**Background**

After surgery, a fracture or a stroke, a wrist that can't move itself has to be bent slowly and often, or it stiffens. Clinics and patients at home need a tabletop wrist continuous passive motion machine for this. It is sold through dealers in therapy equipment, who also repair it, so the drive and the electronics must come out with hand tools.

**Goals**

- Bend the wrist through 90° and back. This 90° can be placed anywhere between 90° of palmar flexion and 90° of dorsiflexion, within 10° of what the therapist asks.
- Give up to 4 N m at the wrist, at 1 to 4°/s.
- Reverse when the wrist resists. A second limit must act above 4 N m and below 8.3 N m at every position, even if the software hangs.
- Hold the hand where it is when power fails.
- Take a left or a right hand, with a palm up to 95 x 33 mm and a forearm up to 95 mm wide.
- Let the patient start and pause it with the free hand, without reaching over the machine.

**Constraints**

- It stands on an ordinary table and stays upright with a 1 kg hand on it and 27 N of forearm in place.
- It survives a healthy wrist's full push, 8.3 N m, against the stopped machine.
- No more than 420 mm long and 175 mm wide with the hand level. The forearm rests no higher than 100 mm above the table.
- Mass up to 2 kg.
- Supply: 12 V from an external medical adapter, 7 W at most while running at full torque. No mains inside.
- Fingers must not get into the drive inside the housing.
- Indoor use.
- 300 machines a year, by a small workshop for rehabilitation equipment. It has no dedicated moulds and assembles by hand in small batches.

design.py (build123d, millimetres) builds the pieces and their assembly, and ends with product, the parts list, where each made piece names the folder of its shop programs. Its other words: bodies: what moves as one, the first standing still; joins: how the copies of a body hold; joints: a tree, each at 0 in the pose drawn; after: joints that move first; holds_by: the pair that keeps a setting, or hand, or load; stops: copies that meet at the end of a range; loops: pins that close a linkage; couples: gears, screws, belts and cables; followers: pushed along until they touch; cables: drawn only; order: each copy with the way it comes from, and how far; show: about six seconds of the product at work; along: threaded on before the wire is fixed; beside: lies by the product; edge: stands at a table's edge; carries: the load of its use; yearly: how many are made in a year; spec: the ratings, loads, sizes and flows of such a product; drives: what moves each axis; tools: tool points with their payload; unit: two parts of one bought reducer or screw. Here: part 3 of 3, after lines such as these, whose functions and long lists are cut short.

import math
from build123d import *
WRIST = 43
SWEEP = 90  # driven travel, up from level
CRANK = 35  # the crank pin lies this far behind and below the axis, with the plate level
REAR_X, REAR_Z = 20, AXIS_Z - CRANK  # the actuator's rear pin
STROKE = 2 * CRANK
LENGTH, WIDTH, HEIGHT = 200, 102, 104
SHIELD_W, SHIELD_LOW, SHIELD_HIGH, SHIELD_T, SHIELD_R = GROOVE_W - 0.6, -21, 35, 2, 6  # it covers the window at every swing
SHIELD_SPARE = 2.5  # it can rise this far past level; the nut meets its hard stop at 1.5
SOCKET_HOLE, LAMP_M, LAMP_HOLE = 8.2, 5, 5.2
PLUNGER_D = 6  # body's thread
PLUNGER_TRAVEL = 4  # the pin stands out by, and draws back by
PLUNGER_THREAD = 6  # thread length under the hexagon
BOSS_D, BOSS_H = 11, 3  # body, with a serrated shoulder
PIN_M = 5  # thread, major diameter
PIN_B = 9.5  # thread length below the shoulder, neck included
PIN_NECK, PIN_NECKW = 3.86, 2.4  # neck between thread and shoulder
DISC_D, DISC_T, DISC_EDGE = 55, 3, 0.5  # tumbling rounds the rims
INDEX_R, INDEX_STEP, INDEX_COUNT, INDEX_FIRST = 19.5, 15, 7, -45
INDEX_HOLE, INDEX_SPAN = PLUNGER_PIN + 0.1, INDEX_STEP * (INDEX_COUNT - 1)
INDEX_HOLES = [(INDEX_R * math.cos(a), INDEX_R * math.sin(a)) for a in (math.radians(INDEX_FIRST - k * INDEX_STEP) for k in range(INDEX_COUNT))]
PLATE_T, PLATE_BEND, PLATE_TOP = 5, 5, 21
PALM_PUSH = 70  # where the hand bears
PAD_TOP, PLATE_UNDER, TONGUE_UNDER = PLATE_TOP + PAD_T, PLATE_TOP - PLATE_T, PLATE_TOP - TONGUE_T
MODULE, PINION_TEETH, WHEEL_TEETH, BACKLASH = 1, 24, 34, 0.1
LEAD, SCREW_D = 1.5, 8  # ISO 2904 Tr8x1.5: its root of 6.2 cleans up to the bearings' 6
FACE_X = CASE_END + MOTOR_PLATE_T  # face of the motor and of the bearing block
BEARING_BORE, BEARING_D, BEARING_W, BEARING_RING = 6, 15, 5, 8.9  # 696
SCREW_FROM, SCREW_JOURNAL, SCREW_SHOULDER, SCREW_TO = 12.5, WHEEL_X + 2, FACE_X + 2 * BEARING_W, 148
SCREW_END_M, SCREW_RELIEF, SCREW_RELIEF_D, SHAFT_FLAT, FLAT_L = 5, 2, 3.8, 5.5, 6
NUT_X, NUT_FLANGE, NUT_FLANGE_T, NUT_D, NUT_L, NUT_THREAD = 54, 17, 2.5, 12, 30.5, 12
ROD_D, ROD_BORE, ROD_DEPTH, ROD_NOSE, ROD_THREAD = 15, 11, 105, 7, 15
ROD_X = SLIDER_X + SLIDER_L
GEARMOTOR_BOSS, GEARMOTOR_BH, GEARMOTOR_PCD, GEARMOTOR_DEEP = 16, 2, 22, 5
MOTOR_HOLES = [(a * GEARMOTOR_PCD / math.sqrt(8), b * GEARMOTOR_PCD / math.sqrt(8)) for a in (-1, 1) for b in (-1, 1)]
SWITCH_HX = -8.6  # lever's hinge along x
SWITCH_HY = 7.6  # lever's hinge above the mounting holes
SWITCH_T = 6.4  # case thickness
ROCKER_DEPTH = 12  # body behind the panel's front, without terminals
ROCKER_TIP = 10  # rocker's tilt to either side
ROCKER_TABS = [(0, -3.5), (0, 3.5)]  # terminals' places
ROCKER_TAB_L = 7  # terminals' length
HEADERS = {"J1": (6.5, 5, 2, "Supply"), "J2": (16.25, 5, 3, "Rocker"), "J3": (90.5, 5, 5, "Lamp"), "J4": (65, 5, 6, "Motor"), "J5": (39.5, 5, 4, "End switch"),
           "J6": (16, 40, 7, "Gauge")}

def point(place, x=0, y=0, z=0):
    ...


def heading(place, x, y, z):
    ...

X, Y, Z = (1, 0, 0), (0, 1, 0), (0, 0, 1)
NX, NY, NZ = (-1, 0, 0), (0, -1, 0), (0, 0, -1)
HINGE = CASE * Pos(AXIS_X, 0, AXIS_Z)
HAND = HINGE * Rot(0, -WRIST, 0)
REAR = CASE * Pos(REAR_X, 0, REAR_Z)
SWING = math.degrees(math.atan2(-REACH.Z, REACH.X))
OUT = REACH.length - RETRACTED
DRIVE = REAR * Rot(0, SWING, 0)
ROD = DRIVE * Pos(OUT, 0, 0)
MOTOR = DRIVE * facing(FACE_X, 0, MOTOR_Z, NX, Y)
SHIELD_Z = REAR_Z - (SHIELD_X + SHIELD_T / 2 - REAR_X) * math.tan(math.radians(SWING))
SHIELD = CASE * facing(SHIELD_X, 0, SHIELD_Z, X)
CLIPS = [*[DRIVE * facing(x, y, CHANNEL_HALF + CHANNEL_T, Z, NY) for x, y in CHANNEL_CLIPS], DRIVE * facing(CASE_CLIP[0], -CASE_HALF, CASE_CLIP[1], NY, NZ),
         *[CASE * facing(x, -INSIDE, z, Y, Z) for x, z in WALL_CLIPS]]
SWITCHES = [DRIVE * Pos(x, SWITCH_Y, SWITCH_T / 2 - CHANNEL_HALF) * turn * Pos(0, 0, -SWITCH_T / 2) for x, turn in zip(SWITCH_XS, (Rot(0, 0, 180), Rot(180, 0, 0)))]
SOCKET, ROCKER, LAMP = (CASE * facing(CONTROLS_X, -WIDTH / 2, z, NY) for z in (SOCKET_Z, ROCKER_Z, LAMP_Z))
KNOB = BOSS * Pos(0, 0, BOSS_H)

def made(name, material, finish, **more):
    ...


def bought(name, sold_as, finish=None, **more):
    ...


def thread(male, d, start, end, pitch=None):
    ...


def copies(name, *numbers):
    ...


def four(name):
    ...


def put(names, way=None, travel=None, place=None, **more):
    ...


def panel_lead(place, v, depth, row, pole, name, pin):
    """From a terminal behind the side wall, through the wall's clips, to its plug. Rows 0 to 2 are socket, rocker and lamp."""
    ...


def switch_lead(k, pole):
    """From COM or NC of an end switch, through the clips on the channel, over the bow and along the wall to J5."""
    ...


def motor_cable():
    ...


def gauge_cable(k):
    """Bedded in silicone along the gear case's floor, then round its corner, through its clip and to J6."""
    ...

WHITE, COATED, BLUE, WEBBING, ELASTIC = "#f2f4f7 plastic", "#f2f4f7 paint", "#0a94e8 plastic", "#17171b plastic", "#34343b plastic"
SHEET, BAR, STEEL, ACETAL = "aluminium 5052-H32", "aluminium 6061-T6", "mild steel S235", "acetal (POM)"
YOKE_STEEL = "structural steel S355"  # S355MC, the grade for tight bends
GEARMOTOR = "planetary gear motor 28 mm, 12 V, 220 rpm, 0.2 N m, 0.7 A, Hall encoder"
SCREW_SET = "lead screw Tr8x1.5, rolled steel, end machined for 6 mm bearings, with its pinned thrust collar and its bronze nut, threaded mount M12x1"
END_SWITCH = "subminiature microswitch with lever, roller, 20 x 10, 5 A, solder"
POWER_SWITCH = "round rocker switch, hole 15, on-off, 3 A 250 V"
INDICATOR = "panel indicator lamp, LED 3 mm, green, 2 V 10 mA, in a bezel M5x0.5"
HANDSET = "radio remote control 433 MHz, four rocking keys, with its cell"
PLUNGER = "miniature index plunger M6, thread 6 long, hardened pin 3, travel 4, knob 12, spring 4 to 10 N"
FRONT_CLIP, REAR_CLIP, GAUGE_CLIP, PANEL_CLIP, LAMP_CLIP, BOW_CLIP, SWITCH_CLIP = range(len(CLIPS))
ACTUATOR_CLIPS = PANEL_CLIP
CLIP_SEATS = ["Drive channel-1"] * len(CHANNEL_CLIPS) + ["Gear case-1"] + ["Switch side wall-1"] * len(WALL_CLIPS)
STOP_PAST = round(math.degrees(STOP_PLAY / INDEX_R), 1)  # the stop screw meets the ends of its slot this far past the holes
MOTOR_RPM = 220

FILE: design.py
# The wrist is guarded by the rod's thrust, which the gauges measure to 8%; neither friction, idle current nor the rail's voltage enters it.
# The controller reverses at the set torque: 114 N at most, at the stroke's ends, where the arm is 35.
# Without software, a comparator blocks the bridge at CUT_OUT, in the direction that would add to it. That is 4.9 N m at the ends
# and 6.9 at mid stroke, and with the gauges' error 4.5 to 7.5: over the highest setting, and under a healthy wrist's push.
# The current limit of 0.6 A (0.55 at the least) only guards the motor. A stiff motor, idling at 0.175 A, with a friction of 0.2 in the screw
# and a tenth lost in guide and pivots, needs 0.46 A for 4 N m at the ends, so the bridge never chops before the reversal.
# Shunt and encoder check the gauges: if the current tells of 60 N more than they do, or the count stalls, the controller backs off and stops.
CUT_OUT, LONGEST_ARM = 140, CRANK * math.sqrt(2)
REVERSES_AT, PATIENT = 4, 8.3  # N m: the highest setting, and a healthy wrist's full push
ROD_SPEED = MOTOR_RPM * PINION_TEETH / WHEEL_TEETH * LEAD / 60
WALLS = ["Rear wall-1", "Front wall-1", "Switch side wall-1", "Plain side wall-1"]
BANDS = ["Finger band-1", "Palm strap-1", *copies("Thumb loop", 1, 2)]
PLATE_DISCS, YOKE_DISCS = ["Plain disc-1", "Plunger disc-1"], ["Slotted disc-1", "Index disc-1"]
GAUGE_COPIES, CLIP_COPIES = copies("Thrust gauge", 1, 2), copies("Cable clip", *range(1, len(CLIPS) + 1))
MOTOR_UNIT = ["Motor gearbox-1", "Motor-1", "Motor encoder-1"]
REMOTE_UNIT = ["Remote back-1", "Remote battery door-1", "Remote frame-1", "Remote front-1", *four("Remote key")]
HEADER_COPIES, PLUG_COPIES = ([f"{serves} {half}-1" for *_, serves in HEADERS.values()] for half in ("header", "plug"))

product = {
    "name": "Wrist continuous passive motion machine",
    "yearly": 300,
    "pieces": {
        **made("Rear wall", "ABS", WHITE), **made("Front wall", "ABS", WHITE),
        **made("Switch side wall", "ABS", WHITE), **made("Plain side wall", "ABS", WHITE),
        **made("Trough", "ABS", WHITE), **made("Corner block", "ABS", WHITE), **made("Bottom cover", "ABS", WHITE), **made("Board holder", "ABS", WHITE),
        **made("Trough pad", "foam", BLUE), **made("Hand pad", "foam", BLUE),
        **made("Strap anchor", SHEET, COATED), **made("Forearm strap", "fabric", WEBBING),
        **made("Strap tab", "leather", "#2b2b30 plastic"), **made("Palm tab", "leather", "#2b2b30 plastic"),
        **made("Left bracket", SHEET, COATED), **made("Right bracket", SHEET, COATED),
        **made("Yoke", YOKE_STEEL, COATED), **made("Crank lug", STEEL, COATED),
        **made("Index disc", STEEL, COATED), **made("Slotted disc", STEEL, COATED), **made("Hand plate", SHEET, COATED),
        **made("Plain disc", SHEET, COATED, threads=[thread(False, PLUNGER_D, (*INDEX_HOLES[0], DISC_T), (*INDEX_HOLES[0], 0))]), **made("Plunger disc", SHEET, COATED),
        **made("Finger band", "fabric", ELASTIC), **made("Palm strap", "fabric", WEBBING), **made("Thumb loop", "fabric", ELASTIC),
        **made("Pivot", "stainless steel 303", "stainless steel"),
        **made("Rear bracket", STEEL, "zinc steel"), **made("Gear case", BAR, "aluminium"), **made("Motor plate", STEEL, "zinc steel"),
        **made("Bearing block", BAR, "aluminium"), **made("Drive channel", SHEET, "aluminium"),
        **made("Guide block", ACETAL, "black plastic"), **made("Slider", ACETAL, "black plastic"), **made("Window shield", ACETAL, "black plastic"),
        **made("Pinion", "steel C45", "steel"), **made("Gear wheel", "brass C360", "brass"),
        **made("Push rod", BAR, "aluminium", threads=[thread(False, NUT_D, (0, 0, 0), (0, 0, ROD_THREAD), 1)]),
        **made("Control board", "FR4", "green"),
        **bought("Cover insert", "INSERT M3x5"), **bought("Anchor insert", "INSERT M4x5"), **bought("Bracket insert", "INSERT M4x6"),
        **bought("Rating plate", "self-adhesive rating plate 48 x 22, aluminium foil", "#b4b6ba paint", material="aluminium", grams=0.5),
        **bought("Arm label", "self-adhesive label 48 x 18, polycarbonate film, printed: strap the forearm in first, free it last", "#ffd21f plastic", material="pc", grams=0.3),
        **bought("Cover screw", "ISO10642 M3x10"), **bought("Foot", "FOOT 8x3"),
        **bought("Anchor screw", "ISO7045 M4x8", "stainless steel"), **bought("Bracket screw", "ISO7045 M4x8", "stainless steel"),
        **bought("Pivot washer", "large or penny washer ISO7093 M4, 12 x 1, zinc steel", "zinc steel", material="mild steel", grams=0.8),
        **bought("Pivot screw", "ISO7380 M4x6", "stainless steel"),
        **bought("Pivot bush", "flanged plain bush 8 x 10 x 7.5, flange 15, plastic", "dark grey plastic", material="filled pa6 with solid lubricant", grams=0.45),
        **bought("Disc shim", "ptfe thrust washer 10.2 x 24 x 0.5", "white plastic", material="PTFE", grams=0.4),
        **bought("Clevis bolt", "shoulder screw 6 x 25, M5, ISO 7379, 12.9", "blackened steel", material="alloy steel 12.9", grams=9.3,
                 threads=[thread(True, PIN_M, (0, 0, -PIN_NECKW), (0, 0, -PIN_B))]),
        **bought("Clevis washer", "ISO7089 M6"), **bought("Clevis nut", "ISO7040 M5"), **bought("Lock nut", "ISO7040 M5"),
        **bought("Eye bush", "wrapped composite bush 6 x 8 x 10", "tin-plated steel", material="mild steel strip with sintered bronze and PTFE lining", grams=1.65),
        **bought("Plunger boss", "rivet bush M6 for 3 mm sheet, hole 8.7, body 11 x 3, serrated, steel", COATED, material="mild steel", grams=2.4, set=True,
                 threads=[thread(False, PLUNGER_D, (0, 0, BOSS_H), (0, 0, -DISC_T))]),
        **bought("Thrust gauge", "foil strain gauge, half bridge 2 x 1000 ohm, 13 x 4, matched to aluminium, with its screened lead", "#c98a2b plastic", material="silicone", grams=0.1),
        **bought("Index plunger", PLUNGER, "zinc steel", material="zinc steel", grams=2, threads=[thread(True, PLUNGER_D, (0, 0, 0), (0, 0, -PLUNGER_THREAD))]),
        **bought("Index knob", PLUNGER, "black", material="steel pin, blackened, with a pa6 knob", grams=1.8),
        **bought("Stop screw", "ISO4026 M6x6", "stainless steel"),
        **bought("Cable clip", "self-adhesive cable clip, base 12 x 12, opening 7 x 4, nylon", "white plastic", material="pa6", grams=0.3),
        **bought("Compression limiter", "headed compression limiter for M3, 5 x 3.2 x 4, head 7.5 x 0.5, steel", "zinc steel", material="mild steel", grams=0.5),
        **bought("Rear screw", "ISO7380 M3x8", "blackened steel"),
        **bought("Case screw", "ISO4762 M3x8"), **bought("Block screw", "ISO4762 M3x8"), **bought("Motor screw", "ISO4762 M3x6"),
        **bought("Bearing outer ring", "BEARING 696"), **bought("Bearing inner ring", "BEARING 696"),
        **bought("Set screw", "ISO4026 M3x4"), **bought("Slider screw", "ISO4026 M3x6"),
        **bought("Channel bolt", "ISO7380 M3x30"), **bought("Channel nut", "ISO4032 M3"),
        **bought("Lead screw", SCREW_SET, "steel", material="steel C45", grams=41,
                 threads=[thread(True, SCREW_END_M, (0, 0, SCREW_FROM), (0, 0, SCREW_JOURNAL - SCREW_RELIEF))]),
        **bought("Thrust collar", SCREW_SET, "steel", material="steel C45", grams=1.9), **bought("Collar pin", SCREW_SET, "steel", material="steel C45", grams=0.14),
        **bought("Lead nut", SCREW_SET, "bronze", material="phosphor bronze", grams=19, threads=[thread(True, NUT_D, (0, 0, NUT_L), (0, 0, NUT_L - NUT_THREAD), 1)]),
        **bought("Motor gearbox", GEARMOTOR, "steel", material="steel and zinc", grams=70,
                 threads=[thread(False, 3, (u, v, 0), (u, v, -GEARMOTOR_DEEP)) for u, v in MOTOR_HOLES]),
        **bought("Motor", GEARMOTOR, "grey zinc steel", material="zinc steel", grams=85),
        **bought("Motor encoder", GEARMOTOR, "black plastic", material="pa6", grams=6),
        **bought("Motor shaft", GEARMOTOR, "steel", material="steel C45", grams=5),
        **bought("End switch case", END_SWITCH, "black plastic", material="pbt", grams=1.3),
        **bought("End switch lever", END_SWITCH, "stainless steel", material="stainless steel 301", grams=0.25),
        **bought("End switch terminals", END_SWITCH, "silver-plated", material="brass", grams=0.3),
        **bought("Switch screw", "ISO4762 M2x12"), **bought("Switch nut", "ISO4032 M2"),
        **bought("Power switch body", POWER_SWITCH, "black plastic", material="pa6", grams=2.5),
        **bought("Power switch rocker", POWER_SWITCH, "#0c8a4a plastic", material="pc", grams=0.6),
        **bought("Power socket", "JACK 5.5x2.1", "nickel"),
        **bought("Socket nut", "thin panel nut M8x1, hexagon 10, 2 thick, brass", "nickel", material="brass", grams=0.6, threads=[thread(False, 8, (0, 0, 0), (0, 0, 2), 1)]),
        **bought("Lamp bezel", INDICATOR, "chrome", material="brass", grams=1, threads=[thread(True, LAMP_M, (0, 0, -8), (0, 0, 0), 0.5)]),

        **bought("Lamp", INDICATOR, "#2fd07a plastic", material="pc", grams=0.2),
        **bought("Lamp nut", "thin panel nut M5x0.5, hexagon 7, 2 thick, brass", "nickel", material="brass", grams=0.4, threads=[thread(False, LAMP_M, (0, 0, 0), (0, 0, 2), 0.5)]),
        **{f"{serves} header": {"bought": f"JST XH header B{ways}B-XH-A, {ways} ways, 3 A", "finish": "white plastic", "material": "pa6", "grams": round(0.1 * ways + 0.1, 1)}
           for _, _, ways, serves in HEADERS.values()},
        **{f"{serves} plug": {"bought": f"JST XH plug XHP-{ways}, {ways} ways, 3 A", "finish": "white plastic", "material": "pa6", "grams": round(0.08 * ways, 1)}
           for _, _, ways, serves in HEADERS.values()},
        # The remote is bought whole. Its board and cell are not drawn, and their mass is counted with its frame
        **bought("Remote back", HANDSET, WHITE, material="ABS", grams=5), **bought("Remote battery door", HANDSET, WHITE, material="ABS", grams=4),
        **bought("Remote frame", HANDSET, "#0b0b0d plastic", material="ABS", grams=20), **bought("Remote front", HANDSET, WHITE, material="ABS", grams=8),
        **bought("Remote key", HANDSET, WHITE, material="ABS", grams=0.4),
        # Its lead counts with the adapter's
        **bought("Stop button", "latching push button, red, in the middle of a 2 m lead with 5.5 x 2.1 plug and socket, 2 A", "#c8201e plastic", material="ABS", grams=25),
    },
    "bodies": {
        "frame": ["Rear wall-1"],
        "yoke": ["Yoke-1", *YOKE_DISCS, *copies("Crank lug", 1, 2), *copies("Pivot bush", 1, 2), *copies("Disc shim", 1, 2), "Clevis washer-1", "Clevis bolt-1", "Clevis nut-1"],
        "hand": ["Hand plate-1", *PLATE_DISCS, "Hand pad-1", *BANDS, "Palm tab-1", "Plunger boss-1", "Index plunger-1", "Stop screw-1"],
        "index knob": ["Index knob-1"],
        "actuator": ["Gear case-1", "Motor plate-1", "Bearing block-1", "Drive channel-1", "Guide block-1", *MOTOR_UNIT, *copies("Bearing outer ring", 1, 2),
                     "Eye bush-2", *GAUGE_COPIES, *CLIP_COPIES[:ACTUATOR_CLIPS],
                     *copies("End switch case", 1, 2), *copies("End switch terminals", 1, 2),
                     *[c for name in ("Case screw", "Block screw", "Motor screw", "Channel bolt", "Channel nut", "Switch screw", "Switch nut") for c in four(name)]],
        "rod": ["Push rod-1", "Lead nut-1", "Slider-1", "Slider screw-1", "Eye bush-1"],
        "shield": ["Window shield-1"],
        "screw": ["Lead screw-1", "Thrust collar-1", "Collar pin-1", "Gear wheel-1", "Set screw-1", "Lock nut-1", *copies("Bearing inner ring", 1, 2)],
        "rotor": ["Motor shaft-1", "Pinion-1", "Set screw-2"],
        "rear lever": ["End switch lever-1"], "front lever": ["End switch lever-2"], "rocker": ["Power switch rocker-1"],
    },
    "joins": [
        *[[a, b, "glue"] for a in WALLS[:2] for b in WALLS[2:]],  # solvent cement
        *[["Trough-1", wall, "glue"] for wall in WALLS],
        *[[f"Corner block-{k + 1}", wall, "glue"] for k in range(4) for wall in (WALLS[k // 2], WALLS[2 + k % 2])],
        ["Board holder-1", "Switch side wall-1", "glue"],
        # The inserts are pressed in with a hot tip. Their knurls are about 0.5 over the holes, and the ABS flows into them.
        *[[f"Cover insert-{k}", f"Corner block-{k}", "press"] for k in (1, 2, 3, 4)],
        *[[f"Anchor insert-{k + 1}", WALLS[2 + k // 2], "press"] for k in range(4)],
        *[[insert, "Front wall-1", "press"] for insert in four("Bracket insert")],
        # Feet, pads, rating plate, labels and cable clips stick by their own adhesive backing
        *[[name, "Bottom cover-1", "glue"] for name in four("Foot")],
        ["Trough pad-1", "Trough-1", "glue"], ["Hand pad-1", "Hand plate-1", "glue"],
        *[[f"Arm label-{k + 1}", wall, "glue"] for k, wall in enumerate(WALLS[2:])],
        ["Rating plate-1", "Rear wall-1", "glue"], *[[name, seat, "glue"] for name, seat in zip(CLIP_COPIES, CLIP_SEATS)],
        *[[name, "Gear case-1", "glue"] for name in GAUGE_COPIES],  # gauge cement, under a coat of silicone
        # Each tab has a patch of hook tape, which the same seam holds under the strap's end
        ["Strap tab-1", "Forearm strap-1", "sew"], ["Palm tab-1", "Palm strap-1", "sew"],
        # No strap is knotted. Forearm and palm straps close on themselves by hook and loop, and the elastics are bar tacked through their slots
        *[["Forearm strap-1", name, "tie"] for name in copies("Strap anchor", 1, 2)],
        *[[name, "Hand plate-1", "tie"] for name in BANDS[:2]],
        ["Power switch body-1", "Switch side wall-1", "snap"],
        ["Lamp-1", "Lamp bezel-1", "glue"],  # the lamp is sold potted in its bezel
        *[[name, "Yoke-1", "weld"] for name in YOKE_DISCS + copies("Crank lug", 1, 2)],  # TIG, in a jig that pins pivots and crank
        # TIG, round the cheeks' rear ends only, from above the pivot to the hub: 25 or more from the necks and the boss, which keep their temper
        *[[name, "Hand plate-1", "weld"] for name in PLATE_DISCS],
        ["Plunger boss-1", "Plunger disc-1", "stake"],  # riveted before coating; its thread and its face are masked
        # The bushes are sold oversize for an H7 bore, and drawn at their nominal size
        *[[bush, disc, "press"] for bush, disc in zip(copies("Pivot bush", 1, 2), YOKE_DISCS)],
        ["Eye bush-1", "Push rod-1", "press"], ["Eye bush-2", "Gear case-1", "press"],
        *[[header, "Control board-1", "solder"] for header in HEADER_COPIES],
        *[[plug, header, "press"] for plug, header in zip(PLUG_COPIES, HEADER_COPIES)],  # held by their friction ramps and pulled by hand
        # Threadlocker secures the plunger, the stop, pivot, set, slider, motor, block and case screws, the channel and switch nuts and the push rod's thread.
        # It is kept off the ABS: the rear screws come with a dry locking patch, and take 0.8 N m, steel on steel through their limiters.
        # Gears and lead screw are greased. Neither grease nor threadlocker is listed as a join or a piece
    ],
    "joints": [
        # Without power the plate stays where it is: the lead screw locks itself in its nut.
        {"name": "wrist", "type": "hinge", "on": "frame", "moves": "yoke", "at": point(HINGE), "axis": NY, "range": [-WRIST, SWEEP - WRIST],
         "holds_by": ["Lead screw-1", "Lead nut-1"]},
        # Seven holes set the plate from 0 to -90: pull the knob, turn the plate, and let the pin snap in.
        {"name": "index", "type": "hinge", "on": "yoke", "moves": "hand", "at": point(HINGE), "axis": NY, "range": [-INDEX_SPAN - STOP_PAST, STOP_PAST],
         "after": {"index knob": PLUNGER_TRAVEL}, "holds_by": ["Index knob-1", "Index disc-1"]},
        {"name": "index knob", "type": "slide", "on": "hand", "moves": "index knob", "at": point(KNOB), "axis": Y, "range": [0, PLUNGER_TRAVEL]},
        {"name": "swing", "type": "hinge", "on": "frame", "moves": "actuator", "at": point(REAR), "axis": Y, "range": [-SWING - 0.2, 4 - SWING]},
        {"name": "stroke", "type": "slide", "on": "actuator", "moves": "rod", "at": point(ROD, ROD_X), "axis": heading(DRIVE, *X), "range": [-OUT, STROKE - OUT]},
        {"name": "shield", "type": "slide", "on": "frame", "moves": "shield", "at": point(SHIELD), "axis": Z, "range": [-0.5, REAR_Z + SHIELD_SPARE - SHIELD_Z]},
        {"name": "screw", "type": "hinge", "on": "actuator", "moves": "screw", "at": point(DRIVE, FACE_X + BEARING_W), "axis": heading(DRIVE, *X)},
        {"name": "motor", "type": "hinge", "on": "actuator", "moves": "rotor", "at": point(MOTOR), "axis": heading(DRIVE, *X)},
        *[{"name": name, "type": "hinge", "on": "actuator", "moves": name, "at": point(place, SWITCH_HX, SWITCH_HY, SWITCH_T / 2), "axis": heading(place, *NZ), "range": [0, 10.5]}
          for name, place in zip(("rear lever", "front lever"), SWITCHES)],
        {"name": "power", "type": "hinge", "on": "frame", "moves": "rocker", "at": point(ROCKER), "axis": X, "range": [0, 2 * ROCKER_TIP],
         "holds_by": ["Power switch rocker-1", "Power switch body-1"]},
    ],
    "stops": [{"joint": "index", "at": at, "between": ["Stop screw-1", "Slotted disc-1"]} for at in (-INDEX_SPAN - STOP_PAST, STOP_PAST)],
    "loops": [{"between": ["rod", "yoke"], "at": point(HAND, -CRANK, 0, -CRANK), "axis": Y},
              # The rod runs through the shield, and takes it up and down with its swing.
              {"between": ["rod", "shield"], "type": "slot", "at": point(SHIELD, 0, 0, SHIELD_T / 2), "axis": Y, "along": heading(DRIVE, *X)}],
    # The couples are listed from the rod back to the motor; the power flows the other way
    "couples": [
        {"follows": "screw", "drive": "stroke", "ratio": -360 / LEAD, "between": ["Lead screw-1", "Lead nut-1"], "unit": True},
        {"follows": "motor", "drive": "screw", "ratio": -WHEEL_TEETH / PINION_TEETH, "between": ["Pinion-1", "Gear wheel-1"]},
    ],
    "followers": [{"joint": name, "between": [f"End switch lever-{k + 1}", "Slider-1"], "toward": -1} for k, name in enumerate(("rear lever", "front lever"))],
    # Rated is the torque at which the controller reverses; it scales the measured thrust by the crank's arm at the counted position.
    # Peak is the most that the cut-out allows anywhere in the stroke.
    "drives": [{"joint": "wrist", "by": ["Motor gearbox-1", "Motor shaft-1"], "rated": REVERSES_AT, "peak": round(CUT_OUT * LONGEST_ARM / 1000, 1),
                "speed": round(math.degrees(ROD_SPEED / LONGEST_ARM), 1)}],
    "tools": [{"on": "Hand plate-1", "at": point(HAND, PALM_PUSH, 0, PAD_TOP), "payload_kg": 1}],
    # Rail 12 V, 2 A: external medical adapter, stop button in its lead, socket, J1, 1.5 A resettable fuse, rocker on J2, reverse diode.
    # Rail 5 V, 0.05 A: regulator on the board, for controller, receiver, encoder, gauges and lamp.
    # Motor, 0.7 A rated, limited to 0.6 A: DRV8870 bridge, both end switches in series, J4 pins 1 and 2, six-core cable.
    # Encoder: J4 pins 3 to 6, the same cable. Lamp: J3.
    # Thrust gauges: two half bridges, J6 pins 1 to 3 and 5 to 7, screens on 4. An amplifier feeds the controller and the cut-out's comparator;
    # its zero and span are trimmed in the works against a weight. An open gauge drives it to a rail, which the controller takes as a fault.
    # End switches, normally closed: J5, pins 1 and 2 the front one, 3 and 4 the rear one. Each opens the motor's lead, and its diode lets the motor run back.
    # Position: the controller senses each end switch behind its contact, and zeroes the encoder's count at the rear one, first in the works.
    # It also senses the 12 V rail: when that falls it brakes the motor, and C1 feeds it while it stores the count. The screw locks itself,
    # so the count holds at the next start, with no run to an end.
    # The patient's limits are never stored. No lead crosses the wrist and the index is not sensed, so every stop clears them: pause key, rocker, stop button or fault.
    # Start does nothing until both have been jogged to again, with the key held, and so at the index hole that is in use.
    # Stop: the rocker and the stop button each cut both rails; the remote's pause key stops the bridge. Nothing moves after any of them until start is pressed.
    # Every lead is cut to length and clipped to the wall; none goes to the cover. Only the bow and the gauges' cables flex with the swing.
    "cables": [
        *[panel_lead(SOCKET, v, 13, 0, pole, "J1", pole) for pole, v in enumerate((2.5, -2.5))],
        *[panel_lead(ROCKER, v, ROCKER_DEPTH + ROCKER_TAB_L - 1, 1, pole, "J2", 2 * pole) for pole, (_, v) in enumerate(ROCKER_TABS[::-1])],
        *[panel_lead(LAMP, v, 13, 2, pole, "J3", pole) for pole, v in enumerate((-1.1, 1.1))],
        *[switch_lead(k, pole) for k in (0, 1) for pole in (0, 1)],
        motor_cable(), gauge_cable(0), gauge_cable(1),
    ],
    "order": [
        put("Rear wall-1"), put("Switch side wall-1", NY, 20), put("Plain side wall-1", Y, 20), put("Front wall-1", X, 20), put("Trough-1", Z, 40),
        put(four("Corner block"), NZ, 30), put("Board holder-1", Y, 15), put(four("Cover insert"), NZ, 15), put(four("Bracket insert"), X, 15),
        put(copies("Anchor insert", 1, 2), NY, 15), put(copies("Anchor insert", 3, 4), Y, 15),
        put(["Power switch body-1", "Power switch rocker-1"], NY, 25), put(["Lamp bezel-1", "Lamp-1"], NY, 20), put("Power socket-1", NY, 20), put(["Socket nut-1", "Lamp nut-1"], Y, 15),
        put("Strap anchor-1", NY, 15), put("Strap anchor-2", Y, 15), put(copies("Anchor screw", 1, 2), NY, 15), put(copies("Anchor screw", 3, 4), Y, 15),
        {"group": "board", "steps": [put("Control board-1"), put(HEADER_COPIES, Y, 10)]},
        # The plugs come crimped on their leads. Those of the panel go in before the actuator, the others beside it, through the open base.
        put(CLIP_COPIES[ACTUATOR_CLIPS:], Y, 15), put("@board", NZ, 55), put(PLUG_COPIES[:3], Y, 10), put("Window shield-1", NZ, 60),
        {"group": "nut", "steps": [put("Lead nut-1"), put("Slider-1", X, 30, DRIVE), put("Slider screw-1", Y, 12)]},
        {"group": "push rod", "steps": [put("Push rod-1"), put("Eye bush-1", Y, 20)]},
        {"group": "gear case", "steps": [put("Gear case-1"), put("Eye bush-2", Y, 20), put(GAUGE_COPIES, NX, 20, DRIVE), put(CLIP_COPIES[GAUGE_CLIP], NY, 10)]},
        {"group": "actuator", "steps": [
            put("Bearing block-1"), put(["Bearing outer ring-2", "Bearing inner ring-2"], NX, 15, DRIVE), put(["Bearing outer ring-1", "Bearing inner ring-1"], NX, 10, DRIVE),
            # The nut is run onto the lead screw by turning
            put(["Lead screw-1", "Thrust collar-1", "Collar pin-1"], X, 45, DRIVE), put("@nut", X, 80, DRIVE), put("Drive channel-1", NY, 55), put("Guide block-1", X, 35, DRIVE),
            put(four("Channel bolt"), NZ, 35, DRIVE), put(four("Channel nut"), Z, 10, DRIVE), put(CLIP_COPIES[:GAUGE_CLIP], Z, 10, DRIVE),
            put("Motor plate-1", NX, 30, DRIVE), put(four("Block screw"), NX, 30, DRIVE),
            put([*MOTOR_UNIT, "Motor shaft-1"], X, 25, DRIVE), put(four("Motor screw"), NX, 25, DRIVE),
            put("Gear wheel-1", NX, 30, DRIVE), put("Lock nut-1", NX, 12, DRIVE), put("Set screw-1", Y, 25), put("Pinion-1", NX, 25, DRIVE), put("Set screw-2", Y, 25),
            put("@gear case", NX, 30, DRIVE), put(copies("Case screw", 1, 2), X, 150, DRIVE), put(copies("Case screw", 3, 4), X, 12, DRIVE),
            *[put([f"End switch {part}-{k}" for part in ("case", "lever", "terminals")], Y, 30) for k in (1, 2)],
            put(four("Switch screw"), Z, 20, DRIVE), put(four("Switch nut"), NZ, 10, DRIVE),
            put("Rear bracket-1", NY, 30), put("Rear bracket-2", Y, 30), put("Clevis washer-2", NY, 10), put("Clevis bolt-2", NY, 40), put("Clevis nut-2", Y, 15)]},
        put("@actuator", NZ, 90), put(four("Compression limiter"), NX, 10), put(four("Rear screw"), NX, 15), put("Rating plate-1", NX, 10), put(PLUG_COPIES[3:], Y, 8),
        # The rod goes in through window and shield, and screws onto the nut, which was clocked in its slider on the bench so that the eye comes to lie across.
        put("@push rod", X, 110, DRIVE),
        put(["Right bracket-1", "Left bracket-1"], X, 20), put(four("Bracket screw"), X, 15),
        # Yoke and hand plate are each powder coated after welding, before bushes, pad and straps go on.
        {"group": "yoke", "steps": [put("Yoke-1"), put(copies("Crank lug", 1, 2), NX, 15, HAND), put("Slotted disc-1", NY, 15), put("Index disc-1", Y, 15)]},
        {"group": "hand plate", "steps": [put("Hand plate-1"), put(PLATE_DISCS, NX, 60, HAND), put("Plunger boss-1", Y, 10), put("Hand pad-1", Z, 15, HAND),
                                          put(BANDS, in_place="threaded"), put("Palm tab-1", Z, 10, HAND)]},
        {"group": "hand", "steps": [put("@yoke"), put("@hand plate", X, 80, HAND), put(copies("Disc shim", 1, 2), NX, 45, HAND), put("Pivot bush-1", Y, 10), put("Pivot bush-2", NY, 10),
                                    put(["Index plunger-1", "Index knob-1"], Y, 15), put("Stop screw-1", NY, 10)]},
        put("@hand", X, 80),
        put("Pivot-1", NY, 20), put("Pivot-2", Y, 20), put("Pivot washer-1", Y, 10), put("Pivot washer-2", NY, 10), put("Pivot screw-1", Y, 12), put("Pivot screw-2", NY, 12),
        put("Clevis washer-1", NY, 10), put("Clevis bolt-1", NY, 40), put("Clevis nut-1", Y, 15),
        {"group": "base", "steps": [put("Bottom cover-1"), put(four("Foot"), NZ, 10)]},
        put("@base", NZ, 40), put(four("Cover screw"), NZ, 15), put("Trough pad-1", Z, 40),
        put("Arm label-1", NY, 10), put("Arm label-2", Y, 10),
        put("Forearm strap-1", in_place="threaded"), put("Strap tab-1", Z, 10), put(REMOTE_UNIT, Z, 20), put("Stop button-1", Z, 20),
    ],
    "show": [
        {"move": {"power": 2 * ROCKER_TIP}, "seconds": 0.3},
        {"move": {"wrist": SWEEP - WRIST}, "seconds": 0.8}, {"move": {"wrist": -WRIST}, "seconds": 1.3}, {"move": {"wrist": 0}, "seconds": 0.7},
        {"move": {"index knob": PLUNGER_TRAVEL}, "seconds": 0.2}, {"move": {"index": -3 * INDEX_STEP}, "seconds": 0.5}, {"move": {"index knob": 0}, "seconds": 0.2},
        {"move": {"wrist": -WRIST}, "seconds": 0.8}, {"move": {"wrist": 0}, "seconds": 0.8},
        {"move": {"index knob": PLUNGER_TRAVEL}, "seconds": 0.2}, {"move": {"index": 0}, "seconds": 0.5}, {"move": {"index knob": 0}, "seconds": 0.2},
    ],
    # The first three index holes keep the plate clear of the table, but in the third a long hand still meets it.
    # For the last five, the machine stands with its front wall at the table's edge.
    "edge": [1, 0, LENGTH],
    "carries": [{"on": ["Trough-1"], "newtons": 27}, {"on": ["Hand plate-1"], "newtons": 10}],
    "beside": [*REMOTE_UNIT, "Stop button-1"],
    "spec": {"grams": 1820, "volts": 12, "watts": 7,
             "loads": [{"on": "Hand plate-1", "newtons": round(1000 * PATIENT / PALM_PUSH), "way": heading(HAND, *NZ), "at": point(HAND, PALM_PUSH, 0, PLATE_TOP)},
                       {"joint": "wrist", "newton_metres": REVERSES_AT}]},
}
